We inspect and repair utility sites, and we build our own field equipment. Crews now carry tools and instruments over rough ground by hand, so we want a six-wheel all-terrain robot platform to carry them.

1. It carries 113 kg (250 lb) on top. Our load frames stand on two fore-and-aft rails of 25 mm slotted profile, held by M6 screws.
2. It keeps up with a walking crew: at least 1.8 m/s on the level.
3. Fully loaded, it climbs banks of 20 degrees up to 30 m long, and can stop and start on them.
4. Now and then it will hit a 50 mm kerb at full speed with full load. It needs 100 mm of clearance under the hull.
5. Without load it is at most 850 mm wide, 1,150 mm long, 550 mm high and 115 kg. It must turn round inside a 1.5 m circle.
6. It runs on 24 V, like our chargers, and works for an hour of mixed driving. Charging must not need the hull opened. Any battery that can give off gas is ventilated to EN 62485-2.
7. It is driven by radio from up to 100 m and stops by itself if the signal is lost. A stop button on the machine halts it within 2.5 m, even loaded and going down 20 degrees, and it then stays put.
8. It works in rain, mud and grit from -10 to 40 °C. It doesn't wade.
9. A failed drive must come off in the field with hand tools, without opening the electrical compartment. A dead machine must still roll by hand.
10. We need 12 a year. Our shop is a sheet-metal and welding shop with a few machine tools. It can't cut or harden gears, and no press tool or mould is to be made for this number.

## Design

**What the ground asks of each wheel**

1. I set a mass budget of 91 kg. The parts add up to about 102 kg, so I size for 102 + 113 = 215 kg, or 2,110 N.
   - Bank: 2,110 N × sin 20° × 0.165 m = 119 N m. The uphill pair may lift, so four wheels share it: 30 N m each.
   - Turn on the spot, grip 0.7: four corner tyres scrub with 4 × 0.7 × 352 N × 0.343 m = 338 N m. Over half the track, 0.323 m, that is 29 N m a wheel.
   - Crest: the middle pair carries everything, 1,055 N a wheel.
   - Stone under a corner: two diagonal wheels carry everything and twist the hull with 1,055 N × 0.323 m = 341 N m.
   - Kerb: I assume 2 kN aft and 1.5 kN up on one wheel, to be tested.

**Turning without steering gear**

2. Steered wheels need knuckles and actuators, and can't easily turn the machine in 1.5 m. I skid-steer instead. The axles stand 343 mm apart, which leaves 13 mm between 330 mm tyres. Using the full 1,150 mm length would give a 410 mm pitch and raise the turning torque to 34 N m.
3. The middle axle sits 6 mm lower, which takes weight off the corner tyres in a turn. Under load the middle tyres flatten and all six bear. There is no suspension; the pneumatic tyres do that work.

**Six drives outside the hull**

4. Two large motors with chains would each need about 3 × 320 W, and one broken chain could stop a whole side. I give each wheel its own bought worm gearmotor.
5. The motors stand upright outside the walls. Laid across the hull, two 194 mm motors end to end need 388 mm, and the hull is 314 mm inside at its widest. Upright, they leave the hull to batteries and electrics. The tyre runs under 5 mm from the motor can.
6. The gearmotor turns at 120 rpm and gives 19 N m rated, 44 N m peak. Both 29 and 30 N m lie above the rating, so they are short duties. At 34 A for 44 N m, the bank takes about 23 A, and the board allows 26 A for a minute.
7. On a crest with side force, the outer axle bearing takes 1,055 × 140/76 + 739 × 165/76 = 3.5 kN. The kerb's 2.5 kN resultant gives more, 2.5 × 140/76 = 4.6 kN, against 4.8 kN static, so that margin is thin and rests on my assumed force. This must be measured before release; if it is higher, the bearing must be stronger. The 17 mm shaft sees 1,055 N × 64 mm + 739 N × 165 mm = 189 N m, or about 390 MPa; where the keyway starts, 164 N m gives about 415 MPa before the notch. The supplier must confirm a heat-treated shaft that bears this.
8. The worm can be driven backward, so each motor has a spring-applied brake: 2.2 × 19.3 = 42 N m at the wheel. A cam with a 12 mm hexagon slides the output gear out of mesh, so that a dead machine rolls.

**A hull that is also the frame**

9. A tube frame would need a separate sealed box. I weld one shell from 5052 aluminium: 4.8 mm sides, 3.2 mm floor, deck and ends. Steel sides of the same thickness would add about 16 kg and break the 115 kg limit.
10. Each side plate has six bends. They form a waist, which stiffens the wall lengthwise, and a skid under the gearboxes. The waist's steps would flex under wheel loads, so gussets fill it behind the front and middle mounts. The end plate backs the rear ones.
11. The motor mounts are 7.9 mm plate, welded to wall and skid. The top folds forward beside the motor as a brace. The skid runs 6 mm past each mount, so that the weld can go round its edge.
12. The hatch is 720 × 227 mm, to pass the batteries and the electrics plates. It narrows by 30 mm a side toward each end, with 35 mm corner radii, because the deck carries the twist there.
13. Six tabs hold the customer's rails 24 mm above the deck. Their middle lies 120 mm behind the middle axle, so an even load weighs more on the rear. An eye of 4.8 mm plate at each end takes a winch line. It is welded across the end plate just above the floor, which takes a pull along the ground. The line bears on the hole's far edge, 35 mm out. If it rises by 15° from the bank, it bends the 3.2 mm end plate with 721 N × tan 15° × 35 mm = 6.8 N m, over 100 mm at most 40 MPa; beside a weld, 5052 yields at about 65 MPa. At 30° it would be 85 MPa, so the line must be kept low.

**Wheels that come apart**

14. The tyre, 13 x 5.00-6 with a tube, sits between two bolted rim halves of 2 mm S355. No bead has to be levered over a flange. The C45 hub drives through a 5 mm key: 44 N m / 8.5 mm = 5.2 kN on 31 × 2 mm, or 83 MPa.

**Power, and taking it away**

15. Two sealed 12 V 35 Ah lead-acid batteries lie in series amidships, between two ribs. Lithium would be lighter, but braking returns current, and common lithium cells shouldn't be charged below 0 °C.
16. The battery's plus runs in 35 mm² cable through a 200 A breaker, which is also the isolator, and a 250 A contactor to a 70 A fuse for each of three two-channel drivers. The stop button cuts the contactor's coil and all six brakes directly, without software. A diode lets braking current reach the batteries when the contactor is open.
17. Breaker, stop button and main switch sit in the rear plate, clear of wheels and load.
18. Each motor has one 8 mm cable to a sealed plug on the wall. Inside, the cables along the walls cross the ribs in grommets beside the batteries; the two battery leads pass over the ribs. There are no hoses.

**Making twelve a year**

- Hull sheets, tabs, eyes, lid, tray and clamp: laser cut, and bent where needed. This needs no dedicated tools.
- Mounts: laser cut, bent once, then milled round the motor and drilled in a jig, so that the bend can't shift the seat.
- Lock keepers: sawn from bevelled strip.
- Rim halves: spun over a former, so no step may undercut.
- Hubs: turned from bar, milled, broached and tapped.
- Electrics plates: laser cut and tapped. Gasket and battery pad: cut from foam sheet.
- Control board: etched and populated.
- Bought: gearmotors, tyres, batteries, drivers, switchgear, radio, plugs, vents, locks, hinges and fasteners.

**Assembly and service**

1. Press the standoffs into the floor and the clinch nuts into the ribs, while a press can still reach them. Weld floor, tray, ribs, sides, ends, eyes, gussets and deck, then mounts and tabs. Spray the hull with liner, with the motor seats masked.
2. Fit the grommets. Lower each loaded electrics plate through the wide middle of the hatch, move it over its rib and screw it down.
3. Fit the wall fittings on their rubber washers, and wire the hull.
4. Slide each gearmotor on from the front, fit six M6 screws and plug it in. Fit the wheels.
5. Fit the batteries, their clamp and the lid. Try the stop circuit with the wheels raised.

A drive comes off in reverse: wheel, plug, six screws.

**Check against the brief**

1. 113 kg on 25 mm rail: the interface is met, with 26 mm seats and 6.6 mm holes; strength is to be tested.
2. Speed: met, π × 0.33 m × 2 rev/s = 2.07 m/s against 1.8.
3. Bank: met for torque, starting included, 30 of 44 N m; motor heating is to be tested. The machine tips backward if its laden centre of gravity lies over (343 − 63) / tan 20° = 769 mm up, so the customer must tell us the load's height.
4. Clearance: 113 mm at the skid once the middle tyres have flattened 6 mm; whether full load takes more than 13 mm off this is to be tested. Kerb: missed on paper. I estimate local peaks at the mounts up to a quarter over yield, and such hits will recur. The mounts and the wall round them must be reinforced until the peaks stay below yield, and then tested; how much plate that takes has to be worked out, and 13 kg are free for it.
5. Size: met, 763 × 1,016 × 475 mm of 850 × 1,150 × 550. Mass: about 102 kg as drawn, over my budget but under the limit; whether the stronger mounts fit into the other 13 kg has to be worked out. Turning circle: met, 1.27 m about the middle, and 1.37 m about the laden centre of gravity, 63 mm aft, of 1.5 m.
6. 24 V and an outside charge socket: met. One hour: to be tested; it allows a mean of about 20 A if six tenths of the capacity is usable at that rate. At -10 °C less is, so the test must cover that. Ventilation: met, 5 cm² a vent against 28 × 0.05 × 12 cells × 8 mA/Ah × 35 Ah / 1,000 = 4.7 cm². The inlet sits low in one side wall and the outlet high in the other: in one wall they would be 0.43 m apart, and the standard asks for opposite walls or 2 m.
7. Stop: four brakes give 1,030 N against 721 N of slope, so 460 J are gone in 1.5 m, before motor inertia and the brakes' closing time, which must be added from the supplier's figures. If the reinforcement takes all 13 kg, the slope pulls 765 N and 488 J need 1.8 m. Holding is met on paper, 170 against 119 N m. Distance, grip, radio range and stopping on signal loss are to be tested; the board's software is still to be written.
8. Weather: to be tested. The motors are only IP54 and may need shields from the tyres' spray; the vents' gauze must be clear of mud for charging.
9. Drive exchange and rolling by hand: met; all six cams must be turned. On a bank no brake then holds the laden machine's 721 N, so the hull has an eye at each end for a winch line, which must rise by 15° from the bank at most and be made fast before the first cam is turned.
10. Twelve a year: met, without gears, press tools or moulds of our own.

I accept two more weak spots. The lid opens only with the load off. The electrics plates come out only after the batteries.

Two others stay open. Mud can pack between the tyres and beside the motors; if it stops a wheel in trials, scrapers must be added. The hull can shade both aerials on some headings; if the range then falls short of 100 m, an aerial must move higher.

You won't yet find the stronger mounts in the model that follows. They must be in it before I release it for building.

design.py (build123d, millimetres) builds the pieces and their assembly, and ends with product, the parts list, where each made piece names the folder of its shop programs. Its other words: bodies: what moves as one, the first standing still; joins: how the copies of a body hold; joints: a tree, each at 0 in the pose drawn; stops: copies that meet at the end of a range; couples: gears, screws, belts and cables; followers: pushed along until they touch; rolls: how it runs on the floor; springs: their two ends; cables: drawn only; order: each copy with the way it comes from, and how far; show: about six seconds of the product at work; along: threaded on before the wire is fixed; carries: the load of its use; yearly: how many are made in a year; spec: the ratings, loads, sizes and flows of such a product; turn: leaves its place by turning; drives: what moves each axis; tools: tool points with their payload; unit: two parts of one bought reducer or screw. Part 1 of 4:

FILE: design.py
"""Six-wheel all-terrain robot platform: a welded aluminium hull on six upright worm gearmotors.

x runs across the robot, y along it (the front is -y), z up.
In a drive, u runs outboard from the motor's axis, v aft and w up from the axle.
"""

import math
from typing import NamedTuple

from build123d import *


# ---- Layout. Heights count from the front and rear axles.
TYRE_R = 165
AXLE_PITCH = 343
TRACK = 646
DROP = 6  # the middle axle sits lower, which eases skid turns; under load its tyres flatten
AXLE_Z = TYRE_R + DROP
MOTOR_X = 221
MOTOR_V = -16
WHEEL_U = TRACK / 2 - MOTOR_X

# ---- Hull
MOUNT_T, PLATE, SHEET = 7.9, 4.8, 3.2  # 5/16, 3/16 and 1/8 inch
MOUNT_BEND, PLATE_BEND, SHEET_BEND = 12, 6, 4  # inside radii
HULL_HALF, HULL_END = 144, 403
BELLY, DECK = 14, 266
WAIST_STEP, WAIST_LOW, WAIST_HIGH = 18, 102, 184
WAIST_HALF = HULL_HALF + WAIST_STEP
INSIDE_HALF, INSIDE_END, FLOOR_TOP = HULL_HALF - PLATE, HULL_END - SHEET, BELLY + SHEET
SKID_KNEE, SKID_TOP, SKID_LEAN, SKID_EDGE, SKID_NOSE = 6, -47, 20, 240, -380  # aft, the skid runs on under the rear mount to the end plate
WELD_GAP = 0.2
EDGE_R = 3
MOUNT_EDGE, SHELF_TOP, SHELF_NOSE, SHELF_GAP, SHELF_CHEEK = 258, 123, -50, 2, 29  # the shelf's outer cheek ends that far behind the motor's axis
SKID_EAR, SKID_EAR_W = 264, 32  # the skid runs out under each mount, and the weld goes round the mount's edge
GUSSET_OUT, GUSSET_LAP = 5, 8  # past the wall's inner face, and past the waist
MOUNT_COLUMNS, MOUNT_ROWS, MOUNT_ROW_PITCH, MOUNT_MIDDLE = 40, 3, 61, 32  # the gearbox's six M6
MOUNT_ACCESS = 24
MOUNT_WASHER = (6.4, 12, 1.6)  # ISO 7089 M6
TAB_Y = (-118, 120, 358)
TAB_TOP, TAB_WIDE, TAB_OUT, TAB_SPLAY, TAB_LEG, TAB_TOE = 290, 42, 26, 14, 70, 5
EYE_FOOT, EYE_NOSE, EYE_REACH, EYE_R, EYE_HOLE, EYE_HOLE_Y = 100, 40, 45, 14, 20, 25  # for a winch line, at each end
CONTROLS_Z = 235  # the charge socket and the switches in the upper walls
PLUG_Z, PLUG_V, REAR_PLUG_V = 240, 28, -95
STOP_X, SWITCH_X, BREAKER_Z = 0, 70, 150  # in the rear end plate, clear of wheels and load
REAR_AERIAL, FRONT_AERIAL = (-70, 254), (-385, 218)  # x and z on the rear end plate; y and z on the far wall, ahead of the motor's axis
SOCKET_Y = 190  # in the far wall
VENTS = ((-1, 185, 50), (1, -200, 233))  # side, y and z of the air's inlet and outlet, which lie in opposite walls
PLUG_HOLE, STOP_HOLE, SWITCH_HOLE, AERIAL_HOLE, SOCKET_HOLE, VENT_HOLE = 20.3, 22.3, 12.2, 6.5, 16.2, 40.4
SEAL_FREE, SEAL_SET = 1.25, 1  # the rubber washer of each fitting in wall and lid, free and squeezed
HATCH_HALF, HATCH_END, GASKET_R, LID_LAP = 113.5, 360, 10, 10
HATCH_STRAIGHT, HATCH_TAPER, HATCH_BLEND, HATCH_R = 240, 30, 150, 35  # under the lid the hatch narrows to both ends, where the deck bears the hull's twist
GASKET, HINGE_PAD = 4.8, 6.4  # soft foam, 10 kPa, which the lid squeezes by a third
LID_TOP = DECK + HINGE_PAD
HINGE_X, HINGE_Y, HINGE_L, HINGE_W, HINGE_T, KNUCKLE, HINGE_PIN = 124, 235, 60, 40, 2, 7, 3
HINGE_HOLE_X, HINGE_HOLE_Y = 13, 20
LOCK_Y, LOCK_D, LOCK_FLAT, LOCK_L, LOCK_HEAD, LOCK_HEAD_H, LOCK_PLUG = 190, 19, 16, 20, 23, 2.5, 13
LOCK_CAM, LOCK_CAM_W, LOCK_CAM_T, LOCK_LAP, LOCK_SQUARE, LOCK_WING = 35, 16, 2, 11, 7, (6, 38, 13)
LOCK_X = -(HATCH_HALF + LOCK_LAP - LOCK_CAM)
KEEPER, KEEPER_RAMP = (18, 60, LOCK_L - SEAL_SET - HINGE_PAD - SHEET), (9, 2.4)  # the cam's tip rides under the bare bevel and squeezes the gasket
CLEAR = {3: 3.4, 4: 4.5, 5: 5.5, 6: 6.6, 8: 9}
COARSE = {3: 0.5, 4: 0.7, 5: 0.8, 6: 1, 8: 1.25, 12: 1.75}

# ---- Inside the hull
BATTERY = (195, 130, 165)  # BCI U1 case; the bay takes them to 197 x 132, and from 155 to 170 high
BATTERY_Y, POST_X, POST_Y, POST_D, POST_H = 66.5, 72, 45, 20, 6
STRAP_X, STRAP_W, STRAP_T, STRAP_SPAN, STRAP_GRIP, STRAP_H = 41, 18, 2, 112, 84, 26
RIB_Y, RIB_SIDE_TOP, RIB_FLANGE, RIB_FLANGE_W = 135, 170, 30, 60
BATTERY_Z = FLOOR_TOP + SHEET
BATTERY_TOP = BATTERY_Z + BATTERY[2]
PAD_T, PAD_SQUEEZE, PAD_L, PAD_W = 10, 3, 240, 30  # firm foam, which takes up 2 mm of difference in the batteries' height
CLAMP_SPACER = (6.4, 13, 12)  # bore, outside, length; lengths from 2 to 17 set the clamp to other batteries
CLAMP_Z = BATTERY_TOP + PAD_T - PAD_SQUEEZE
RIB_TOP = CLAMP_Z - CLAMP_SPACER[2]
TRAY_PLAY, TRAY_LIP = 1.5, 30
CLAMP_W, CLAMP_LIP, CLAMP_SCREW_Y = 50, 22, RIB_Y + 21
CLINCH_NUT = (8.7, 0.9, 11, 4)  # M6: shank and body, each across and high
POWER_LANE, SIGNAL_LANE, LOW_LANE = LANES = (125, 152), (125, 120), (120, 56)  # x and z of the cables' ways along each wall, beside the batteries
GROMMET_HOLE, GROMMET_BORE, GROMMET_D, GROMMET_BARB, GROMMET_LIP = 20, 15, 25, 21.6, 2
BACKPLATE, BACKPLATE_Y = (222, 186), 262
BACKPLATE_HOLES = ((102, -85), (55, 85))  # x, and y toward the hull's end, where the screws lie under the hatch's narrow part
STANDOFF_HOLE = {3: 4.2, 4: 7.1}
PLATE_STANDOFF, BLIND_THREAD, BOARD_STANDOFF = 16, 6.5, 12
BACKPLATE_TOP = BELLY + PLATE_STANDOFF + PLATE
DRIVER, DRIVER_PITCH, DRIVER_Y, DRIVER_HOLES = (70, 90, 26), 74, -296, (58, 50)
DRIVER_BASE, TERMINAL_PITCH, TERMINAL_Z = 4, 9.5, 13
BLOCK, BLOCK_X, BLOCK_Y, BLOCK_HOLES, BLOCK_PITCH, WAY_DEPTH = (66, 22, 30), 48, -184, 78, 8, 4
BRANCH, BRANCH_AT, BRANCH_LEDGE, BRANCH_COVER, BRANCH_PITCH = (66, 48, 30), (-47, -195), 14, 8, 16
EAR_T = 4
SWITCHGEAR_Y, TERMINAL_TOP = 316, 42
BREAKER, BREAKER_FLANGE, BREAKER_R, BREAKER_PLAY = (62, 36, 22), (96, 50, 6), 5, 0.3
BREAKER_POLES, BREAKER_HOLES, BREAKER_SPINDLE, BREAKER_KNOB, BREAKER_TURN = 40, 80, 10, (30, 46, 10, 18), 90  # the knob's collar; its grip's length, width and height
CONTACTOR_D, CONTACTOR_X, CONTACTOR_POLES, CONTACTOR_HOLES = 50, -8, 30, 62
DIODE, DIODE_X, DIODE_HOLES, DIODE_POLES = (25, 38, 12), -52, 30, 12.6  # SOT-227
FUSES, FUSES_X, FUSES_HOLES, FUSE_PITCH, FUSES_INLET_Z = (34, 44, 22), 88, 56, 16, 13
BOARD, BOARD_AT, BOARD_HOLE_PITCH = (140, 90, 1.6), (-20, 218), (66, 82)
BOARD_HOLES = [(column * BOARD_HOLE_PITCH[0], end * BOARD_HOLE_PITCH[1] / 2) for column in (-1, 0, 1) for end in (-1, 1)]
BOARD_TOP = BELLY + PLATE_STANDOFF + BOARD_STANDOFF + BOARD[2]
ENCODER_SOCKETS = [(side * 64, row * 20) for side in (-1, 1) for row in (-1, 0, 1)]  # JST XH, five ways
BRAKE_SOCKETS = [(side * 55, row * 20 + 7) for side in (-1, 1) for row in (-1, 0, 1)]  # JST XH, two ways
DRIVER_SOCKETS = [(x, -39) for x in (-48, -32, -16)]  # JST XH, three ways
RADIO_SOCKET = (48, -39)  # JST PH
SUPPLY_SOCKET, STOP_SOCKET = (42, 38, 5), (19, 35, 5.7)  # x, y and pitch, for 1.5 mm2: AMASS XT30 and Molex Mega-Fit
COIL_SOCKET, PRECHARGE_SOCKET = (-17, 38, 5.08), (-42, 38, 3.81)  # Phoenix MSTB 2,5 and MC 1,5; no plug of these four fits another socket
STOP_PEGS, STOP_PEG_D = [(STOP_SOCKET[0] + 3.2, STOP_SOCKET[1] + end * 6.2) for end in (-1, 1)], 3
RECEIVER, RECEIVER_AT = (47, 33, 15), (82, 204)
TAB_H, TAB_Y_OUT, COIL_TABS, POST_TAP = 8, 17, 10, 12
LOCK_NUT, PLUG_NUT, STOP_NUT, SWITCH_NUT, SOCKET_NUT, AERIAL_NUT, VENT_NUT = (19, 22, 3), (20, 24, 5), (22, 29, 6), (12, 14, 2.5), (16, 19, 4), (6.35, 8, 2), (40, 48, 5)  # thread, outside, height
PLUG_FLANGE, STOP_COLLAR, SWITCH_SEAL, SOCKET_FLANGE, AERIAL_FOOT, VENT_D = 25, 29.5, 17, 22, 10, 46
PLUG_THREAD, STOP_THREAD, STOP_DEPTH, STOP_TRAVEL, AERIAL_DEPTH, VENT_THREAD = 12, 13, 47, 5, 11, 12
PLUG_NOSE_D, PLUG_COLLAR, PLUG_NOSE, PLUG_D, PLUG_RING, PLUG_HEX, PLUG_L, PLUG_GRIP = 18, 2.5, 11, 23, 14, 17, 26, 10
VENT_BORE, VENT_COWL, VENT_WALL = 34, 24, 2
AERIAL_OUT, AERIAL_H, AERIAL_TIP = 15, 50, 7
SWITCH_CASE, SWITCH_BUSH, SWITCH_PIVOT, SWITCH_TILT, SWITCH_TABS = (29, 17.5, 20), 12, 7.8, 13, 9.5
SOCKET_THREAD, SOCKET_DEPTH, SOCKET_PINS, SOCKET_COLLAR, SOCKET_NOSE = 12, 17, 7.6, 2.5, 10
LUG_W, LUG_T, LUG_REACH, LUG_BARREL = 16, 3, 32, 11
BOOT_WALL, BOOT_GRIP, BOOT_ROOM, BOOT_PLAY = 2, 0.2, 8, 0.3

# ---- Bought gearmotor, gears: a worm stage of 8:1 and a spur stage, 19.3:1 in all
PRESSURE_ANGLE = 20
WORM_MODULE, WORM_STARTS, WORM_LEAD, WHEEL_TEETH = 1, 5, 17, 40
LEAD_ANGLE = math.degrees(math.acos(WORM_STARTS * math.pi * WORM_MODULE / WORM_LEAD))
WORM_R = WORM_LEAD / (2 * math.pi * math.tan(math.radians(LEAD_ANGLE)))
WHEEL_R = WHEEL_TEETH * WORM_LEAD / WORM_STARTS / (2 * math.pi)
SPUR_MODULE, PINION_TEETH, GEAR_TEETH = 1.5, 17, 41
SPLINE_MODULE, SPLINE_TEETH, SPLINE_BORE, SPLINE_PLAY = 1, 20, 18.5, 0.1
WORM_BACKLASH, SPUR_BACKLASH = 0.16, 0.08  # off each wheel's teeth
SPUR_CENTRES = SPUR_MODULE * (PINION_TEETH + GEAR_TEETH) / 2
PINION_V = MOTOR_V + WORM_R + WHEEL_R
PINION_W = math.sqrt(SPUR_CENTRES**2 - PINION_V**2)
MESH_ANGLE = math.degrees(math.atan2(PINION_W, PINION_V))
SHAFT_ANGLE = MESH_ANGLE - 13 * 360 / GEAR_TEETH  # where the wheels' keys point

# ---- Bought gearmotor, gearbox: inside
OUTPUT_BEARING, PINION_BEARING, WORM_BEARING = (17, 40, 12, 24.5), (10, 30, 9, 16.4), (10, 30, 14, 16.4)  # 6203, 6200, 3200: bore, outside, width, inner ring
BORE_CLIPS = {40: (42.5, 1.75, 5.8, 3.9, 2.5, 7.5), 30: (31.4, 1.2, 4.8, 3, 2, 5.5)}  # DIN 472: groove, thickness, lug, back, plier hole, gap
SHAFT_CLIPS = {10: (9.6, 1, 3.3, 1.8, 1.5, 2.4, 3), 14: (13.4, 1, 3.5, 2.1, 1.7, 3.3, 3.4)}  # DIN 471: the same, and the lug's width
CLIP_PLAY = 0.1
BEARING_U = 32  # inner faces of the bearings on both shafts
DRAFT = 1.5
SLOPE = math.tan(math.radians(DRAFT))
JOINT_V, COVER_T = 31, 11
MOUNT_V = JOINT_V + COVER_T
CASE_HALF, BARREL_R, CASE_TOP, CASE_FRONT = 43, 38, 73, -9
BOSS_U, OUTPUT_BOSS_R, PINION_BOSS_R = 54, 25.5, 21
NECK = ((20, 20), (48, 20), (50, 21.5), (61, 21.5), (63, 23), (90, 23))  # height, radius
FLANGE_TOP, FLANGE_T, FLANGE_W, FLANGE_R, FLANGE_HOLES = 94, 7, 80, 5, 64
WEB_T, WEB_FOOT, WEB_SETBACK = 4, 5, 7
ROOM_HALF, ROOM_R, ROOM_TOP, ROOM_FRONT, ROOM_FILLET = 33, 34.5, 66, -3, 3
TROUGH_HALF, TROUGH_FRONT, TROUGH_LOW, TROUGH_TOP = 11, -25.5, 15, 60
PILOT_D, PILOT_H, WORM_WAY, WORM_WAY_W = 44, 2.5, 24, 57
LEAD_IN, TOOTH_LEAD, TAP_DRILL_PAST = 0.5, 1, 2
MOUNT_TAP, MOUNT_BOSS_D, MOUNT_BOSS_H = 12, 9.5, 3  # the M6 over the gears' room are blind, so the box stays shut off its mount
COVER_SCREW_U, COVER_SCREW_W, COVER_TAP, COVER_BORE, COVER_SINK = 38, (-30, 19, 66), 12.5, 9.5, 5.5
DOWEL_W, DOWEL_D, DOWEL_L, DOWEL_HOLE = -19, 4, 10, 7
COVER_HALF, COVER_LOW, COVER_TOP, COVER_TOP_HALF, COVER_R = 45, -39, 101, 28, 6
WHEEL_POCKET, GEAR_POCKET, POCKET_R = (16, 32, 5), (27, 30, 2.5), 4
FILLER_U, FILLER_W, FILLER_RING = -28, 62, (8.2, 12, 1)  # DIN 7603
RELEASE_U, RELEASE_W, RELEASE_D, RELEASE_PLAY, RELEASE_OUT = -28, -7, 14, 0.05, 48
CRANK_D, CRANK_T, CRANK_V, THROW, CRANK_PIN, CRANK_PIN_L = 19, 3, 33, 6, 6, 11.5
CRANK_ROOM, CRANK_ROOM_V = 21, 21
RELEASE_SWING, NOSE_OUT, NOSE_R, NOSE_ROOM_R = 200, 10, 3, 3.5  # the crank's nose stops it 20 degrees past centre
RELEASE_HEX, RELEASE_HEX_L, RELEASE_MARK, O_RING, O_GROOVE = 12, 14, 1, (11.5, 1.5), (11.6, 2)  # the hexagon takes a 12 mm socket or ratchet
WORM_HALF, WORM_NECK, WORM_COLLAR, WORM_SEAT, WORM_TOP = 11, 10.4, (15, 3), 24, 58
TANG, TANG_L, COUPLING_D, COUPLING_L, COUPLING_SLOT = 5, 8, 24, 16, 7
SEAL_W, LIP_PRESS, CAP_W, WORM_SEAL_W = 7, 0.3, 6, 84
GEAR_U, GEAR_FACE, GEAR_HUB_D, GEAR_L = -30, 10, 28, 20
QUENCH_R = 1  # in the corners of hardened pieces
SHIFT_RING = (42, 52, 1.5)  # DIN 988; the release cam bears on it, clear of the teeth
TEETH_FROM, TEETH_TO = SHIFT_RING[2], SHIFT_RING[2] + GEAR_FACE
SHIFT_SEAT = SHIFT_RING[0] - 0.04
GEAR_TRAVEL = RELEASE_U + THROW + CRANK_PIN / 2 - GEAR_U
PINION_FROM, PINION_TO, PINION_COLLAR, PINION_BODY = -29, -18.5, 15, 20
WHEEL_FACE, WHEEL_BORE, WHEEL_HUB_D, WHEEL_END, WHEEL_KEY_L = 10, 15, 26, 15, 16
WHEEL_RIM = WHEEL_R + 1.5 * WORM_MODULE
SPACER_D, SPACER_NOSE, SPACER_BORE, SPACER_L = 19, 16, 10.2, BEARING_U - WHEEL_END
KEY, KEY_SHAFT_DEPTH, KEY_HUB_DEPTH = 5, 3, 2.3  # DIN 6885
SLIP = 0.02  # off a shaft where a hub slips on
SEAT_D, SEAT_NOSE, SEAT_STEP, COLLAR_BORE, COLLAR_L = 28, 22, 0.7, 17.1, BEARING_U + GEAR_U
SPRING_D, SPRING_WIRE = 28, 2.5  # 5 coils, 52 free: 5 N/mm, 60 N in mesh and 115 N out of it
SPRING_L = -GEAR_U - (GEAR_U + GEAR_L)
SLEEVE_D, HUB_U = 22, BOSS_U + 2
SHAFT_SHOULDER, SHAFT_END, AXLE_THREAD, RELIEF_D, RELIEF_L = WHEEL_U, WHEEL_U + 22, 12, 9.4, 4
HUB_KEY_U, HUB_KEY_L = 80, 36

# ---- Bought gearmotor, motor: heights from the gearbox's flange
MOTOR_FLANGE_T, CAN_D, CAN_WALL, CAN_TOP = 12, 78, 3, 121
BAND_D, BAND_TOP, BAND_WALL = 80, 148, 4
HOOD_D, HOOD_TOP, HOOD_WALL = 79, 194, 2
BRUSH_Z, BRUSH_BOSS_D, BRUSH_BOSS_U, BRUSH_CAP_D, BRUSH_CAP_T, BRUSH_CAP_OUT = 134, 25, 49, 18, 6, 3
BRUSH_BOSS_EDGE, BRUSH_BOSS_BLEND = 2, 1.2
BAND_PAD_ANGLE, BAND_PAD_D, BAND_PAD_OUT = 40, 14, 0.6
PORT_ANGLE, PORT_D, PORT_BORE, PORT_OUT = 40, 18, 12, 42
PORT_BARB, PORT_COLLAR, PORT_NOSE = (13.5, 32, 35.3), (16, 44), (10.5, 47)  # the cable's grommet: each across, and out from the motor's axis
BRUSH, HOLDER = (8, 12), (14, 18)
THERMISTOR, THERMISTOR_U = (6, 3, 8), -19  # ahead of the inboard brush holder
CORE_D, CORE_Z, CORE_SLOTS, AIR_GAP, MAGNET_ARC = 52, (40, 100), 12, 0.7, 130
COIL_D, COIL_L, COMMUTATOR_D, COMMUTATOR_Z = 46, 11, 24, (118, 142)
ARMATURE_D, ARMATURE_Z, STUB_D = 12, (8, 190), 8
LOWER_BEARING, LOWER_BEARING_Z, UPPER_BEARING, UPPER_BEARING_Z = (12, 28, 8, 17.1), 18, (8, 22, 7, 12.5), 147  # 6001, 608
TIE_R, TIE_D = 31, 4
ENCODER_Z, ENCODER_D, ENCODER_RING_D, ENCODER_LEAD_R = 159, 52, 20, 21
BRAKE_Z, BRAKE_D, BRAKE_BORE, BRAKE_POST_R, BRAKE_POST_D = 169, 72, 14, 32, 5
BRAKE_MAGNET, BRAKE_PLATE, BRAKE_GAP, BRAKE_DISC_D, BRAKE_DISC_T, BRAKE_FLATS = 13, 2.5, 0.2, 56, 3, 6

# ---- Wheel
RIM_T, RIM_BEND, RIM_BORE = 2, 4, 30
RIM_LINE = ((63, 0), (68, 18), (75, 24), (76, 41), (85, 42), (89, 46))  # tyre side, radius and height: a 6 x 3.25 inch rim
HUB_BOLTS, HUB_CIRCLE, RIM_BOLTS, RIM_CIRCLE = 4, 64, 5, 96
VALVE_UP, VALVE_HOLE = 11, 11.5  # up the well's wall, and square to it: the hole for a TR87 bent valve
VALVE_FOOT, VALVE_D, VALVE_BORE, VALVE_R, VALVE_BEND, VALVE_TOP, VALVE_CAP = (11.3, 7), 7, 3, 52, 8, 30, (9, 10)
HUB_D, HUB_FLANGE_D, HUB_FLANGE_T, HUB_PILOT, HUB_PILOT_D = 36, 82, 10, 4.5, 29.7
HUB_RIBS, HUB_RIB_T, HUB_RIB_H, HUB_RIB_R, HUB_POCKET_R = 8, 6, 20, 36, 6.5
HUB_L = WHEEL_U - RIM_T - HUB_U
AXLE_WASHER = (13, 37, 3)  # ISO 7093 M12
CARCASS = ((89.5, 46), (112, 58, 50), (144.5, 55.5, 21), (154, 0, 150))  # radius, half width, rounding
RIM_GUARDS = ((94, 48.3, 1.4), (99, 51, 0.9))  # radius, half width, height
CARCASS_INSIDE = ((86, 35), (106, 48), (126, 51), (139, 44), (146, 12))
TUBE_WALL = 1.5
BEAD_IN = 30
LUGS, LUG_TOP, LUG_FOOT = 14, 11, 19
TREAD = ((-5, 17, 165, 148), (16, 11.5, 165, 147), (36, 6, 162, 143), (48, 2.2, 158, 136), (55, 0, 154, 124))  # across, degrees ahead, top and root radius
TREAD_PHASE = (6, 14, -2, 10, 4, 18)
SCUFF_RIB = (126, 56.7, 1.6)
CROWN_SEAM, PIP_R, PIP_D, PIP_TOP = (151.7, 0.8), 116, 2, 58  # where the mould parts, and its vents

# ---- Cables: diameters
BATTERY_CABLE, FEED_WIRE, MOTOR_WIRE, SIGNAL_LEAD, CONTROL_WIRE = 10.5, 6.2, 3.2, 3, 2.4  # 35, 10 and 3.3 mm2, multi-core, 1.5 mm2
MOTOR_CABLE, SIGNAL_CORES, SENSOR_LEAD = 8, 2, 1.5  # one round sheath over a motor's two wires and the cores of its encoder and brake
BEND = 3.2  # diameters
MOTOR_WIRES_UP, SIGNAL_CORES_UP, PINS = -0.9, 1.7, 5  # where they lie in the sheath, and their pitch at the socket

UP = (Align.CENTER, Align.CENTER, Align.MIN)
DOWN = (Align.CENTER, Align.CENTER, Align.MAX)
X, Y, Z = Vector(1, 0, 0), Vector(0, 1, 0), Vector(0, 0, 1)
SIDES = (-1, 1)
HALF_TURN = Rot(0, 0, 180)


# ======================================================================== Sketches that several pieces use


def polar(radius, degrees):
    return (radius * math.cos(math.radians(degrees)), radius * math.sin(math.radians(degrees)))


def corners(width, length, x=0, y=0):
    return [(x + i * width / 2, y + j * length / 2) for i in SIDES for j in SIDES]


def outline(*points, plane=Plane.XY):
    """A closed outline; a third number rounds that corner."""
    with BuildSketch() as sketch:
        with BuildLine():
            Polyline(*[p[:2] for p in points], close=True)
        make_face()
        for x, y, radius in [p for p in points if len(p) > 2]:
            fillet(sketch.vertices().sort_by_distance((x, y, 0))[0], radius)
    return plane * sketch.sketch


def turned(*points):
    """A section of radii and heights, to be revolved about z."""
    return outline(*points, plane=Plane.XZ)


def skin(line, thickness, radius, depth):
    """Corners, with their radii, of the face that lies `depth` to the left of a bent sheet's `line`."""
    points = [Vector(*p) for p in line]
    ways = [(b - a).normalized() for a, b in zip(points, points[1:])]
    out = []
    for point, before, after in zip(points, [ways[0], *ways], [*ways, ways[-1]]):
        corner = point + Z.cross(before + after) * depth / (1 + before.dot(after))
        turn = before.cross(after).Z
        out.append((corner.X, corner.Y) if abs(turn) < 1e-9 else (corner.X, corner.Y, radius + (thickness - depth if turn > 0 else depth)))
    return out


def bent(line, thickness, radius, plane=Plane.XY):
    """Section of a bent sheet that lies to the left of `line`."""
    return outline(*skin(line, thickness, radius, 0), *skin(line, thickness, radius, thickness)[::-1], plane=plane)


def gear_outline(module, teeth, backlash):
    """Involute teeth, with one centred on +x."""
    pitch_r, pressure = module * teeth / 2, math.radians(PRESSURE_ANGLE)
    base, root, tip = pitch_r * math.cos(pressure), pitch_r - 1.25 * module, pitch_r + module

    def half(radius):
        roll = math.acos(min(base / radius, 1))
        return math.degrees(math.pi / 2 / teeth - backlash / 2 / pitch_r + math.tan(pressure) - pressure - math.tan(roll) + roll)

    start, step = max(base, root), 360 / teeth
    radii = (start, (start + tip) / 2, tip)
    with BuildSketch() as sketch:
        with BuildLine():
            for at in [k * step for k in range(teeth)]:
                for flank in SIDES:
                    ThreePointArc(*[polar(r, at + flank * half(r)) for r in radii])
                    if start > root:
                        Line(polar(root, at + flank * half(start)), polar(start, at + flank * half(start)))
                ThreePointArc(polar(tip, at - half(tip)), polar(tip, at), polar(tip, at + half(tip)))
                ThreePointArc(polar(root, at + half(start)), polar(root, at + step / 2), polar(root, at + step - half(start)))
        make_face()
    return sketch.sketch


def keyed_bore(diameter):
    with BuildSketch() as sketch:
        Circle(diameter / 2)
        Rectangle(diameter / 2 + KEY_HUB_DEPTH, KEY, align=(Align.MIN, Align.CENTER))
    return sketch.sketch


def keyway(diameter, middle, length):
    """A closed keyway's floor, on the +x side of a shaft along z."""
    with BuildSketch(Plane((diameter / 2 - KEY_SHAFT_DEPTH, 0, middle), x_dir=Z, z_dir=X)) as sketch:
        SlotOverall(length, KEY)
    return sketch.sketch


def bush(bore, outside, length, edge=0.3):
    """Section of a plain ring with broken edges."""
    a, b = bore / 2, outside / 2
    return turned((a + edge, 0), (b - edge, 0), (b, edge), (b, length - edge), (b - edge, length), (a + edge, length), (a, length - edge), (a, edge))


# ======================================================================== Hull

SIDE_LINE = [
    (SKID_EDGE, SKID_TOP),
    (HULL_HALF + (SKID_KNEE - SKID_TOP) * math.tan(math.radians(SKID_LEAN)), SKID_TOP),
    (HULL_HALF, SKID_KNEE),
    (HULL_HALF, WAIST_LOW - WAIST_STEP),
    (WAIST_HALF, WAIST_LOW),
    (WAIST_HALF, WAIST_HIGH),
    (HULL_HALF, WAIST_HIGH + WAIST_STEP),
    (HULL_HALF, DECK - SHEET),
]  # the side plate's outer face, from the skid's edge up
PLUG_Y = [-AXLE_PITCH + PLUG_V, PLUG_V, AXLE_PITCH + REAR_PLUG_V]
MOUNT_Y = [row * AXLE_PITCH + MOUNT_V + MOUNT_T / 2 for row in (-1, 0, 1)]
FAR_HOLES = [(FRONT_AERIAL, AERIAL_HOLE), ((SOCKET_Y, CONTROLS_Z), SOCKET_HOLE)]
MOUNT_HOLES = [(i * MOUNT_COLUMNS / 2, MOUNT_MIDDLE + (k - 1) * MOUNT_ROW_PITCH) for i in SIDES for k in range(MOUNT_ROWS)]
HINGE_SCREWS = [end * HINGE_Y + k * HINGE_HOLE_Y for end in SIDES for k in SIDES]
HINGE_STUDS = [(HINGE_X - HINGE_HOLE_X, y) for y in HINGE_SCREWS]
PLATE_STANDOFFS = [(side * x, end * (BACKPLATE_Y + y)) for end in SIDES for side in SIDES for x, y in BACKPLATE_HOLES]
BOARD_STANDOFFS = [(BOARD_AT[0] + x, BOARD_AT[1] + y) for x, y in BOARD_HOLES]
SWITCHGEAR_SCREWS = [(x, SWITCHGEAR_Y + k * span / 2) for x, span in ((CONTACTOR_X, CONTACTOR_HOLES), (DIODE_X, DIODE_HOLES), (FUSES_X, FUSES_HOLES)) for k in SIDES]
DRIVER_SCREWS = [p for k in (-1, 0, 1) for p in corners(*DRIVER_HOLES, k * DRIVER_PITCH, DRIVER_Y)]
BLOCK_SCREWS = [(x + k * BLOCK_HOLES / 2, y) for x, y in ((BLOCK_X, BLOCK_Y), BRANCH_AT) for k in SIDES]


def both_sides(half):
    return [*half, *[(-p[0], *p[1:]) for p in half[::-1]]]


def side_plate(side):
    ear = SKID_EAR - SKID_EDGE
    with BuildPart() as plate:
        extrude(bent(SIDE_LINE, PLATE, PLATE_BEND, Plane.XZ), amount=INSIDE_END, both=True)
        with Locations((SKID_EDGE / 2, -INSIDE_END, BELLY)):  # the skid stops short of the front plate
            Box(2 * SKID_EDGE, 2 * (INSIDE_END + SKID_NOSE), DECK, align=DOWN, mode=Mode.SUBTRACT)
        with BuildSketch(Plane.XY.offset(SKID_TOP)):
            with Locations(*[(SKID_EDGE, y) for y in MOUNT_Y]):
                Trapezoid(SKID_EAR_W + 2 * ear, ear, 45, rotation=-90, align=(Align.CENTER, Align.MIN))
            Rectangle(2 * SKID_EAR, 2 * INSIDE_END, mode=Mode.INTERSECT)
        extrude(amount=-PLATE)
        fillet(plate.edges().filter_by(Axis.Z).filter_by_position(Axis.X, SKID_EDGE - 1, SKID_EAR + 1), 2 * EDGE_R)
        with BuildSketch(Plane.YZ.offset(HULL_HALF)):
            for centre, diameter in [((y, PLUG_Z), PLUG_HOLE) for y in PLUG_Y] + [((y, z), VENT_HOLE) for wall, y, z in VENTS if wall == side] + (FAR_HOLES if side > 0 else []):
                with Locations(centre):
                    Circle(diameter / 2)
        extrude(amount=-PLATE, mode=Mode.SUBTRACT)
        if side < 0:
            mirror(about=Plane.YZ, mode=Mode.REPLACE)
    return plate.part


def make_near_side_plate():
    return side_plate(-1)


def make_far_side_plate():
    return side_plate(1)


def make_end_plate():
    waist = skin(SIDE_LINE, PLATE, PLATE_BEND, 0)[3:-1]
    with BuildPart() as plate:
        extrude(outline(*both_sides([(HULL_HALF, BELLY), *waist, (HULL_HALF, DECK, SHEET / 2)])), amount=SHEET, dir=Z)
    return plate.part


def breaker_section(play=0.0):
    """The breaker's body and its two screw holes, along x."""
    with BuildSketch() as sketch:
        RectangleRounded(BREAKER[0] + 2 * play, BREAKER[1] + 2 * play, BREAKER_R + play)
        with GridLocations(BREAKER_HOLES, 0, 2, 1):
            Circle(CLEAR[5] / 2)
    return sketch.sketch


def make_control_plate():
    """The rear end plate, with the breaker, the stop button, the main switch and an aerial. Its x runs against the robot's."""
    with BuildPart() as plate:
        add(make_end_plate())
        for (x, z), diameter in (((STOP_X, CONTROLS_Z), STOP_HOLE), ((SWITCH_X, CONTROLS_Z), SWITCH_HOLE), (REAR_AERIAL, AERIAL_HOLE)):
            with Locations((-x, z)):
                Hole(diameter / 2)
        extrude(Pos(-STOP_X, BREAKER_Z) * Rot(0, 0, 90) * breaker_section(BREAKER_PLAY), amount=SHEET, mode=Mode.SUBTRACT)
    return plate.part


def make_floor():
    with BuildPart() as floor:
        with BuildSketch():
            Rectangle(2 * INSIDE_HALF, 2 * INSIDE_END)
            with Locations(*PLATE_STANDOFFS):
                Circle(STANDOFF_HOLE[4] / 2, mode=Mode.SUBTRACT)
        extrude(amount=SHEET)
    return floor.part


def make_deck():
    narrow = HATCH_HALF - HATCH_TAPER
    hatch = [(narrow, -HATCH_END, HATCH_R), *[(HATCH_HALF, end * HATCH_STRAIGHT, HATCH_BLEND) for end in SIDES], (narrow, HATCH_END, HATCH_R)]
    with BuildPart() as deck:
        with BuildSketch():
            Rectangle(2 * HULL_HALF, 2 * INSIDE_END)
            add(outline(*both_sides(hatch)), mode=Mode.SUBTRACT)
        extrude(amount=SHEET)
    return deck.part


def make_cross_rib():
    """A bulkhead of the battery bay, with a flange for the battery clamp. y = 0 is its face toward the batteries."""
    waist = skin(SIDE_LINE, PLATE, PLATE_BEND, PLATE + WELD_GAP)[3:5]
    half = [(waist[0][0], FLOOR_TOP), *waist, (waist[1][0], RIB_SIDE_TOP)]
    with BuildPart() as rib:
        extrude(outline(*both_sides(half), plane=Plane.XZ), amount=SHEET, dir=Y)
        extrude(bent([(RIB_FLANGE, RIB_TOP), (0, RIB_TOP), (0, RIB_SIDE_TOP)], SHEET, SHEET_BEND, Plane.YZ), amount=RIB_FLANGE_W / 2, both=True)
        fillet(rib.edges().filter_by(Axis.Z).group_by(Axis.Y)[-1], EDGE_R)
        with BuildSketch(Plane.XZ):
            with Locations(*[(side * x, z) for side in SIDES for x, z in LANES]):
                Circle(GROMMET_HOLE / 2)
        extrude(amount=-SHEET, mode=Mode.SUBTRACT)
        with Locations((0, CLAMP_SCREW_Y - RIB_Y, RIB_TOP)):
            Hole(CLINCH_NUT[0] / 2, SHEET)
    return rib.part


def make_wall_gusset():
    """Fills the waist behind a mount, so that the wall's steps don't flex under the wheel's load"""
    waist = skin(SIDE_LINE, PLATE, PLATE_BEND, PLATE + WELD_GAP)[3:7]
    wall, edge = waist[0][0], INSIDE_HALF - GUSSET_OUT
    low, high = WAIST_LOW - WAIST_STEP - GUSSET_LAP, WAIST_HIGH + WAIST_STEP + GUSSET_LAP
    with BuildPart() as gusset:
        extrude(outline((edge, low, EDGE_R), (wall, low), *waist, (wall, high), (edge, high, EDGE_R)), amount=PLATE, dir=Z)
    return gusset.part


def channel(width, lip, length):
    half = width / 2
    with BuildPart() as piece:
        extrude(bent([(-half, lip), (-half, 0), (half, 0), (half, lip)], SHEET, SHEET_BEND, Plane.XZ), amount=length / 2, both=True)
        fillet(piece.edges().filter_by(Axis.X).group_by(Axis.Z)[-1], EDGE_R)
    return piece.part


def make_battery_tray():
    with BuildPart() as tray:
        add(channel(BATTERY[0] + 2 * (TRAY_PLAY + SHEET), TRAY_LIP, 2 * (RIB_Y - WELD_GAP)))
    return tray.part


def make_battery_clamp():
    with BuildPart() as clamp:
        add(channel(CLAMP_W, CLAMP_LIP, 2 * (RIB_Y + RIB_FLANGE + EDGE_R)))
        with Locations((0, -CLAMP_SCREW_Y), (0, CLAMP_SCREW_Y)):
            Hole(CLEAR[6] / 2)
    return clamp.part


def make_battery_pad():
    with BuildPart() as pad:
        with BuildSketch():
            RectangleRounded(PAD_W, PAD_L, EDGE_R)
        extrude(amount=PAD_T)
    return pad.part


def motor_mount(side, drop):
    """A plate on the skid whose top folds forward round the motor, as a gusset along the wall. y = 0 is the axle."""
    wall = skin(SIDE_LINE, PLATE, PLATE_BEND, -WELD_GAP)
    fold, slot = SHELF_TOP - MOUNT_T - MOUNT_BEND, CAN_D / 2 + SHELF_GAP
    inner, foot = wall[4][0], wall[0][1]
    with BuildPart() as mount:
        extrude(outline((MOUNT_EDGE, foot), *wall[1:4], wall[4][:2], (inner, fold), (MOUNT_EDGE, fold), plane=Plane.XZ.offset(-MOUNT_V)), amount=MOUNT_T, dir=Y)
        shelf = [(MOUNT_V + MOUNT_T, fold - LEAD_IN), (MOUNT_V + MOUNT_T, SHELF_TOP), (SHELF_NOSE, SHELF_TOP)]
        extrude(bent(shelf, MOUNT_T, MOUNT_BEND, Plane.YZ.offset(inner)), amount=MOUNT_EDGE - inner, dir=X)
        with BuildSketch(Plane.XY.offset(SHELF_TOP)):
            with Locations((MOTOR_X, MOTOR_V)):
                Circle(slot)
                Rectangle(2 * slot, 2 * slot, align=(Align.CENTER, Align.MAX))
                Rectangle(slot, SHELF_CHEEK, align=(Align.MIN, Align.MIN))
        extrude(amount=-MOUNT_T, mode=Mode.SUBTRACT)
        with BuildSketch(Plane.XZ.offset(-MOUNT_V)):
            with Locations((MOTOR_X, -drop)):
                with Locations(*MOUNT_HOLES):
                    Circle(CLEAR[6] / 2)
                with Locations((RELEASE_U, RELEASE_W), (FILLER_U, FILLER_W)):
                    Circle(MOUNT_ACCESS / 2)
        extrude(amount=-MOUNT_T, mode=Mode.SUBTRACT)
        if side < 0:
            mirror(about=Plane.YZ, mode=Mode.REPLACE)
    return mount.part


def make_near_end_mount():
    return motor_mount(-1, 0)


def make_near_middle_mount():
    return motor_mount(-1, DROP)


def make_far_end_mount():
    return motor_mount(1, 0)


def make_far_middle_mount():
    return motor_mount(1, DROP)


def make_rail_tab():
    """A saddle for a payload rail. x = 0 lies on the wall, z = 0 is its top."""
    out, down = polar(1, 90 - TAB_SPLAY)
    toe = (TAB_WIDE / 2 + TAB_LEG * out, -TAB_LEG * down)
    knee = (TAB_TOP - DECK) / down
    with BuildPart() as tab:
        extrude(bent([toe, (TAB_WIDE / 2, 0), (-TAB_WIDE / 2, 0), (-toe[0], toe[1])], SHEET, SHEET_BEND, Plane.YZ), amount=TAB_OUT, dir=X)
        for end in SIDES:  # the legs taper down the wall
            leg = Plane((0, end * TAB_WIDE / 2, 0), x_dir=X, z_dir=X.cross(Vector(0, end * out, -down)))
            extrude(outline((TAB_OUT, knee), (TAB_OUT, TAB_LEG), (TAB_TOE, TAB_LEG), plane=leg), amount=2 * SHEET, both=True, mode=Mode.SUBTRACT)
        with Locations((TAB_OUT / 2, 0)):
            Hole(CLEAR[6] / 2, SHEET)
    return tab.part


def make_winch_eye():
    """It lies flat, just above the floor. y = 0 is the end plate's outer face."""
    with BuildPart() as eye:
        extrude(outline(*both_sides([(EYE_FOOT / 2, 0), (EYE_NOSE / 2, EYE_REACH, EYE_R)])), amount=PLATE, dir=Z)
        with Locations((0, EYE_HOLE_Y)):
            Hole(EYE_HOLE / 2)
    return eye.part


def make_lid():
    with BuildPart() as lid:
        with BuildSketch():
            RectangleRounded(2 * (HATCH_HALF + LID_LAP), 2 * (HATCH_END + LID_LAP), GASKET_R + LID_LAP)
            with Locations(*HINGE_STUDS):
                Circle(4 / 2, mode=Mode.SUBTRACT)  # for M4 clinch studs
            with Locations((LOCK_X, -LOCK_Y), (LOCK_X, LOCK_Y)):
                add(lock_section(0.2), mode=Mode.SUBTRACT)
        extrude(amount=SHEET)
    return lid.part


def make_lid_gasket():
    with BuildPart() as gasket:
        with BuildSketch():
            RectangleRounded(2 * (HATCH_HALF + LID_LAP), 2 * (HATCH_END + LID_LAP), GASKET_R + LID_LAP)
            RectangleRounded(2 * (HATCH_HALF + LEAD_IN), 2 * (HATCH_END + LEAD_IN), GASKET_R, mode=Mode.SUBTRACT)
        extrude(amount=GASKET)
    return gasket.part


def make_hinge_pad():
    """Lifts a hinge's fixed leaf to the level of the lid. x = 0 lies under the pin."""
    with BuildPart() as pad:
        with BuildSketch():
            with Locations((HULL_HALF - HINGE_X, 0)):
                RectangleRounded(HINGE_W / 2 - KNUCKLE / 2, HINGE_L, EDGE_R, align=(Align.MAX, Align.CENTER))
            with Locations((HINGE_HOLE_X, -HINGE_HOLE_Y), (HINGE_HOLE_X, HINGE_HOLE_Y)):
                Circle(4 / 2, mode=Mode.SUBTRACT)  # M4
        extrude(amount=HINGE_PAD)
    return pad.part


KEEPER_SECTION = [(0, 0), (-KEEPER[0], 0), (-KEEPER[0], -KEEPER[2]), (-KEEPER_RAMP[0], -KEEPER[2]), (0, KEEPER_RAMP[1] - KEEPER[2])]


def make_lock_keeper():
    """x = 0 is the hatch's edge, y = 0 the underside of the deck."""
    with BuildPart() as keeper:
        extrude(outline(*KEEPER_SECTION), amount=KEEPER[1] / 2, both=True)
    return keeper.part


def backplate(end, tapped, standoffs):
    with BuildPart() as plate:
        with BuildSketch():
            RectangleRounded(*BACKPLATE, 2 * EDGE_R)
            with Locations(*[(side * x, end * y) for side in SIDES for x, y in BACKPLATE_HOLES]):
                Circle(CLEAR[4] / 2, mode=Mode.SUBTRACT)
            for points, diameter in ((tapped, 4), (standoffs, STANDOFF_HOLE[3])):  # M4, and clinch standoffs
                for x, y in points:
                    with Locations((x, y - end * BACKPLATE_Y)):
                        Circle(diameter / 2, mode=Mode.SUBTRACT)
        extrude(amount=PLATE)
    return plate.part


def make_front_backplate():
    return backplate(-1, [*DRIVER_SCREWS, *BLOCK_SCREWS], [])


def make_rear_backplate():
    return backplate(1, SWITCHGEAR_SCREWS, BOARD_STANDOFFS)


def make_control_board():
    with BuildPart() as board:
        with BuildSketch():
            RectangleRounded(*BOARD[:2], EDGE_R)
            with Locations(*BOARD_HOLES):
                Circle(3.2 / 2, mode=Mode.SUBTRACT)
            with Locations(*STOP_PEGS):
                Circle(STOP_PEG_D / 2, mode=Mode.SUBTRACT)
        extrude(amount=BOARD[2])
    return board.part


# ======================================================================== Bought: the wheelchair gearmotor's gearbox

BORES = [((0, 0), OUTPUT_BEARING, OUTPUT_BOSS_R), ((PINION_V, PINION_W), PINION_BEARING, PINION_BOSS_R)]
COVER_SCREWS = [(i * COVER_SCREW_U, w) for i in SIDES for w in COVER_SCREW_W]
DOWELS = [(i * COVER_SCREW_U, DOWEL_W) for i in SIDES]
MOTOR_SCREWS = corners(FLANGE_HOLES, FLANGE_HOLES, 0, MOTOR_V)
WORM_BEARING_W = PINION_W + WORM_SEAT
JOINT = Plane.XZ.offset(-JOINT_V)  # the joint face; its normal points into the housing


def arch(radius, centre, reach):
    """A round end whose flanks run on, with draft, along +x to `reach`."""
    (x, y), (dx, dy) = centre, polar(radius, 90 + DRAFT)
    wide = dy + (reach - x - dx) * SLOPE
    with BuildSketch() as sketch:
        with BuildLine():
            ThreePointArc((x + dx, y + dy), (x - radius, y), (x + dx, y - dy))
            Polyline((x + dx, y - dy), (reach, y - wide), (reach, y + wide), (x + dx, y + dy))
        make_face()
    return sketch.sketch


def wedge(half, front, reach, nose=0):
    """Plan of a drafted body that is 2 x half wide at the joint face."""
    ahead = (half - (JOINT_V - front) * SLOPE, front, nose) if nose else (half - (JOINT_V - front) * SLOPE, front)
    return outline(*both_sides([ahead, (half + (reach - JOINT_V) * SLOPE, reach)]))


def drafted(side_view, plan):
    with BuildPart() as body:
        extrude(Plane.YZ * side_view, amount=2 * BOSS_U, both=True)
        extrude(plan, amount=2 * FLANGE_TOP, both=True, mode=Mode.INTERSECT)
    return body.part


def inside_corners(part):
    found, rims = [], [(face, face.edges()) for face in part.faces()]
    for edge in part.edges():
        normals = [face.normal_at(edge @ 0.5) for face, rim in rims if any(edge.is_same(e) for e in rim)]
        if len(normals) == 2 and normals[0].get_angle(normals[1]) > 45 and part.is_inside(edge @ 0.5 + (normals[0] - normals[1]) * 0.1):
            found.append(edge)
    return found


def housing_hollow(reach):
    """The room for the gears and the trough for the worm, open as far as y = reach."""
    rise = lambda w, v, way=1: (reach, w + way * (reach - v) * SLOPE)
    with BuildSketch() as room:
        add(arch(ROOM_R, (0, 0), reach))
        add(outline((ROOM_FRONT, 0), (reach, 0), rise(ROOM_TOP, 0), (-ROOM_FRONT, ROOM_TOP, ROOM_FILLET), (ROOM_FRONT, TROUGH_TOP + 1, ROOM_FILLET)))
    trough = outline((TROUGH_FRONT, TROUGH_LOW), rise(TROUGH_LOW, TROUGH_FRONT, -1), rise(TROUGH_TOP, TROUGH_FRONT), (TROUGH_FRONT, TROUGH_TOP, ROOM_FILLET))
    with BuildPart() as hollow:
        add(drafted(room.sketch, wedge(ROOM_HALF, -FLANGE_W, reach)))
        fillet([e for e in hollow.edges() if abs(e.center().X) > ROOM_HALF - 4 and e.center().Y < reach - 1], ROOM_FILLET - 1)
        add(drafted(trough, wedge(TROUGH_HALF + 1, TROUGH_FRONT, reach, ROOM_FILLET + 1)))
    return hollow.part


def housing_casting():
    """The die casting's outside, drawn along +y."""
    reach, front = JOINT_V, MOTOR_V - FLANGE_W / 2
    rise = lambda w, v, way=1: (reach, w + way * (reach - v) * SLOPE)
    with BuildSketch() as case:
        add(arch(BARREL_R, (0, 0), reach))
        add(outline((CASE_FRONT, 0), (reach, 0), rise(CASE_TOP, CASE_FRONT), (CASE_FRONT, CASE_TOP, 2 * EDGE_R)))
    with BuildSketch() as bosses:
        for centre, _, radius in BORES:
            add(arch(radius, centre, reach))
    under = FLANGE_TOP - FLANGE_T
    flange = outline((front, under), rise(under, front, -1), (reach, FLANGE_TOP), (front, FLANGE_TOP))
    web = outline((-BARREL_R + 1, WEB_FOOT), (MOTOR_V, WEB_FOOT - 1), (MOTOR_V, under + 1), (front + WEB_SETBACK, under + 1))
    boss_plan = outline(*both_sides([(BOSS_U, front), (BOSS_U, reach)]))
    with BuildPart() as casting:
        add(drafted(case.sketch, wedge(CASE_HALF, front, reach)))
        fillet([e for e in casting.edges() if abs(e.center().X) > CASE_HALF - 4 and e.center().Y < reach - 1], EDGE_R)
        add(drafted(bosses.sketch, boss_plan))
        fillet([e for e in inside_corners(casting.part) if abs(e.center().X) > CASE_HALF - EDGE_R], EDGE_R)
        add(drafted(flange, wedge(CASE_HALF, front, reach, FLANGE_R)))
        loft([Plane((0, 0, w), x_dir=Y, z_dir=Z) * arch(radius, (MOTOR_V, 0), reach) for w, radius in NECK], ruled=True)
        fillet([e for e in inside_corners(casting.part) if abs(e.center().X) < CASE_HALF - EDGE_R], EDGE_R - 1)
        add(drafted(web, wedge(WEB_T / 2 + (JOINT_V - front) * SLOPE, front, reach)))
    return casting.part


def bearing_bore(diameter, groove_at, mouth, floor):
    """Section of a bore from `floor` to `mouth`, with a circlip's groove and a lead-in."""
    r, (groove, clip) = diameter / 2, BORE_CLIPS[diameter][:2]
    slot = groove_at + clip + CLIP_PLAY
    return [(0, floor), (r, floor), (r, groove_at), (groove / 2, groove_at), (groove / 2, slot), (r, slot), (r, mouth - LEAD_IN), (r + LEAD_IN, mouth), (0, mouth)]

def make_gear_housing():
    """One housing serves both sides: the output shaft may leave by either boss."""
    with BuildPart() as housing:
        add(housing_casting())
        add(housing_hollow(JOINT_V), mode=Mode.SUBTRACT)
        for (v, w), (_, outside, width, _), _ in BORES:
            for side in SIDES:
                seat = Plane((0, v, w), x_dir=Y, z_dir=Y.cross(side * X))
                revolve(outline(*bearing_bore(outside, BEARING_U + width, BOSS_U, BEARING_U - 4), plane=seat), Axis((0, v, w), X), mode=Mode.SUBTRACT)
        worm_bore = bearing_bore(WORM_BEARING[1], WORM_BEARING_W + WORM_BEARING[2], FLANGE_TOP - PILOT_H, WORM_BEARING_W)
        revolve(outline(*worm_bore, plane=Plane.XZ.offset(-MOTOR_V)), Axis((0, MOTOR_V, 0), Z), mode=Mode.SUBTRACT)
        with Locations((0, MOTOR_V, FLANGE_TOP)):
            Cylinder(WORM_WAY / 2, FLANGE_TOP - WORM_WAY_W, align=DOWN, mode=Mode.SUBTRACT)
            Cylinder(PILOT_D / 2, PILOT_H, align=DOWN, mode=Mode.SUBTRACT)
        with Locations(*[(u, v, FLANGE_TOP) for u, v in MOTOR_SCREWS]):
            Cylinder(5 / 2, FLANGE_T + 3, align=DOWN, mode=Mode.SUBTRACT)  # M5
        with Locations(JOINT):
            with Locations(*COVER_SCREWS):
                Cylinder(5 / 2, COVER_TAP, align=UP, mode=Mode.SUBTRACT)  # M5
                Cylinder((5 - COARSE[5]) / 2, COVER_TAP + TAP_DRILL_PAST, align=UP, mode=Mode.SUBTRACT)
            with Locations(*DOWELS):
                Cylinder(DOWEL_D / 2, DOWEL_HOLE, align=UP, mode=Mode.SUBTRACT)
            with Locations((RELEASE_U, RELEASE_W), (-RELEASE_U, RELEASE_W)):
                Cylinder(CRANK_ROOM / 2, JOINT_V - CRANK_ROOM_V, align=UP, mode=Mode.SUBTRACT)
    return housing.part


def cover_outline():
    return outline(*both_sides([(COVER_HALF, COVER_LOW, COVER_R), (COVER_HALF, CASE_TOP + 2, COVER_R), (COVER_TOP_HALF, COVER_TOP, COVER_R)]), plane=JOINT)


def cover_pockets(side):
    """Room for the worm wheel and for the sliding gear: each one's sketch and depth."""
    places = [((0, PINION_W), WHEEL_POCKET), ((side * (GEAR_U + (TEETH_TO + GEAR_TRAVEL) / 2), 0), GEAR_POCKET)]
    return [(outline(*[(u + i * width / 2, w + j * length / 2, POCKET_R) for i, j in ((-1, -1), (1, -1), (1, 1), (-1, 1))], plane=JOINT), depth) for (u, w), (width, length, depth) in places]


def egg(radius, nose, swing=0.0):
    """A circle drawn out to a nose, which is swept `swing` degrees each way from +x."""
    flank = swing + math.degrees(math.acos((radius - nose) / NOSE_OUT))
    on_nose = lambda way, angle: Vector(*polar(NOSE_OUT, way * swing)) + Vector(*polar(nose, way * angle))
    with BuildSketch() as sketch:
        with BuildLine():
            ThreePointArc(polar(radius, flank), (-radius, 0), polar(radius, -flank))
            for way in SIDES:
                Line(polar(radius, way * flank), on_nose(way, flank))
                ThreePointArc(on_nose(way, flank), on_nose(way, (flank + swing) / 2), on_nose(way, swing))
            if swing:
                ThreePointArc(on_nose(-1, swing), (NOSE_OUT + nose, 0), on_nose(1, swing))
        make_face()
    return sketch.sketch


def crank_outline():
    return Rot(0, 0, 180 - RELEASE_SWING / 2) * egg(CRANK_D / 2, NOSE_R)


def crank_pocket(side):
    """Its two straight walls are the release's stops."""
    wall = lambda nose: math.degrees(math.acos((CRANK_ROOM / 2 - nose) / NOSE_OUT))
    return JOINT * Pos(side * RELEASE_U, RELEASE_W) * Rot(0, 0, 90 - 90 * side) * egg(CRANK_ROOM / 2, NOSE_ROOM_R, RELEASE_SWING / 2 + wall(NOSE_R) - wall(NOSE_ROOM_R))


def gear_cover(side):
    """Closes the housing, and is the face that bolts to the mount."""
    with BuildPart() as cover:
        extrude(cover_outline(), amount=COVER_T, dir=Y)
        for pocket, depth in [*cover_pockets(side), (crank_pocket(side), CRANK_V + CRANK_T - JOINT_V)]:
            extrude(pocket, amount=depth, dir=Y, mode=Mode.SUBTRACT)
        with Locations(JOINT):
            with Locations((side * RELEASE_U, RELEASE_W)):
                Hole(RELEASE_D / 2)
                with Locations((0, 0, JOINT_V - CRANK_V - CRANK_T)):
                    Cone(RELEASE_D / 2, RELEASE_D / 2 + LEAD_IN, LEAD_IN, align=DOWN, mode=Mode.SUBTRACT)  # leads the O-ring in
            with Locations(*DOWELS):
                Hole(DOWEL_D / 2)
            with Locations(*[(u, w) for u, w in MOUNT_HOLES if w < ROOM_TOP]):
                Cylinder(MOUNT_BOSS_D / 2, MOUNT_BOSS_H, align=UP)
            with Locations((side * FILLER_U, FILLER_W)):
                Hole(8 / 2)  # M8
        with Locations(*[Plane((u, MOUNT_V, w), z_dir=Y) for u, w in COVER_SCREWS]):
            CounterBoreHole(CLEAR[5] / 2, COVER_BORE / 2, COVER_SINK)
        with Locations(*[Plane((u, MOUNT_V, w), z_dir=Y) for u, w in MOUNT_HOLES]):
            Hole(6 / 2, MOUNT_TAP)  # M6
    return cover.part


def make_near_gear_cover():
    return gear_cover(-1)


def make_far_gear_cover():
    return gear_cover(1)


WORM_TIP, WORM_ROOT = WORM_R + WORM_MODULE, WORM_R - 1.25 * WORM_MODULE
WORM_FLANK = math.tan(math.radians(PRESSURE_ANGLE)) / math.cos(math.radians(LEAD_ANGLE))  # slope of a flank in the axial section


def worm_section():
    """The worm's five threads across its axis, with one centred on +x; their flanks are straight along it."""
    half = lambda r: (WORM_LEAD / WORM_STARTS / 4 - (r - WORM_R) * WORM_FLANK) * 360 / WORM_LEAD
    radii, step = (WORM_ROOT, (WORM_ROOT + WORM_TIP) / 2, WORM_TIP), 360 / WORM_STARTS
    with BuildSketch() as sketch:
        with BuildLine():
            for at in [k * step for k in range(WORM_STARTS)]:
                for flank in SIDES:
                    ThreePointArc(*[polar(r, at + flank * half(r)) for r in radii])
                ThreePointArc(*[polar(WORM_TIP, at + k * half(WORM_TIP)) for k in (-1, 0, 1)])
                ThreePointArc(polar(WORM_ROOT, at + half(WORM_ROOT)), polar(WORM_ROOT, at + step / 2), polar(WORM_ROOT, at + step - half(WORM_ROOT)))
        make_face()
    return sketch.sketch


def helical(section, half_length, lead):
    """A right-handed twist of `section`, which lies at z = 0 as drawn."""
    turn = 360 * half_length / lead
    start = (Pos(0, 0, -half_length) * Rot(0, 0, -turn) * section).face()
    return Solid.extrude_linear_with_rotation(start, (0, 0, -half_length), (0, 0, 2 * half_length), 2 * turn)


def clip_groove(diameter, at):
    groove, clip = SHAFT_CLIPS[diameter][:2]
    return turned((groove / 2, at), (diameter, at), (diameter, at + clip + CLIP_PLAY), (groove / 2, at + clip + CLIP_PLAY))


def flats(across, diameter, top):
    with BuildSketch(Plane.XY.offset(top)) as sketch:
        with GridLocations(0, across + diameter, 1, 2):
            Rectangle(2 * diameter, diameter)
    return sketch.sketch


def make_worm():
    """z = 0 is the middle of the mesh."""
    neck, collar, journal = WORM_NECK / 2, WORM_COLLAR[0] / 2, WORM_BEARING[0] / 2
    under = WORM_SEAT - WORM_COLLAR[1]
    with BuildPart() as worm:
        revolve(turned((0, WORM_HALF), (neck, WORM_HALF), (neck, under), (collar, under), (collar, WORM_SEAT), (journal, WORM_SEAT), (journal, WORM_TOP - LEAD_IN), (journal - LEAD_IN, WORM_TOP), (0, WORM_TOP)))
        revolve(clip_groove(WORM_BEARING[0], WORM_SEAT + WORM_BEARING[2]), mode=Mode.SUBTRACT)
        extrude(flats(TANG, WORM_BEARING[0], WORM_TOP), amount=-TANG_L, mode=Mode.SUBTRACT)
        add(helical(worm_section(), WORM_HALF, WORM_LEAD))  # hardened and ground
    return worm.part


def hobbed_gap(z):
    """The gap that a hob of the worm's shape leaves in the wheel, across its axis at z."""
    centres, hob = WORM_R + WHEEL_R, WORM_R + 1.25 * WORM_MODULE
    root = centres - math.sqrt(hob**2 - z**2)

    def flank(radius, way):
        reach, swept = math.acos(min(root / radius, 1)), []
        for angle in [reach * k / 40 for k in range(-40, 41)]:
            inward = centres - radius * math.cos(angle)
            half = WORM_LEAD / WORM_STARTS / 4 + WORM_BACKLASH / 2 - (math.hypot(inward, z) - WORM_R) * WORM_FLANK
            thread_at = WORM_LEAD * math.atan2(z, inward) / (2 * math.pi)
            swept.append(way * (angle - (radius * math.sin(angle) - thread_at - way * half) / WHEEL_R))
        return polar(radius, way * math.degrees(max(swept)))

    left, right = [[flank(root + share * (WHEEL_RIM + 0.3 - root), way) for share in (0.04, 0.3, 0.65, 1)] for way in SIDES]
    with BuildSketch(Plane.XY.offset(z)) as gap:
        with BuildLine():
            Spline(left)
            Spline(right)
            Line(left[0], right[0])
            Line(left[-1], right[-1])
        make_face()
    return gap.sketch
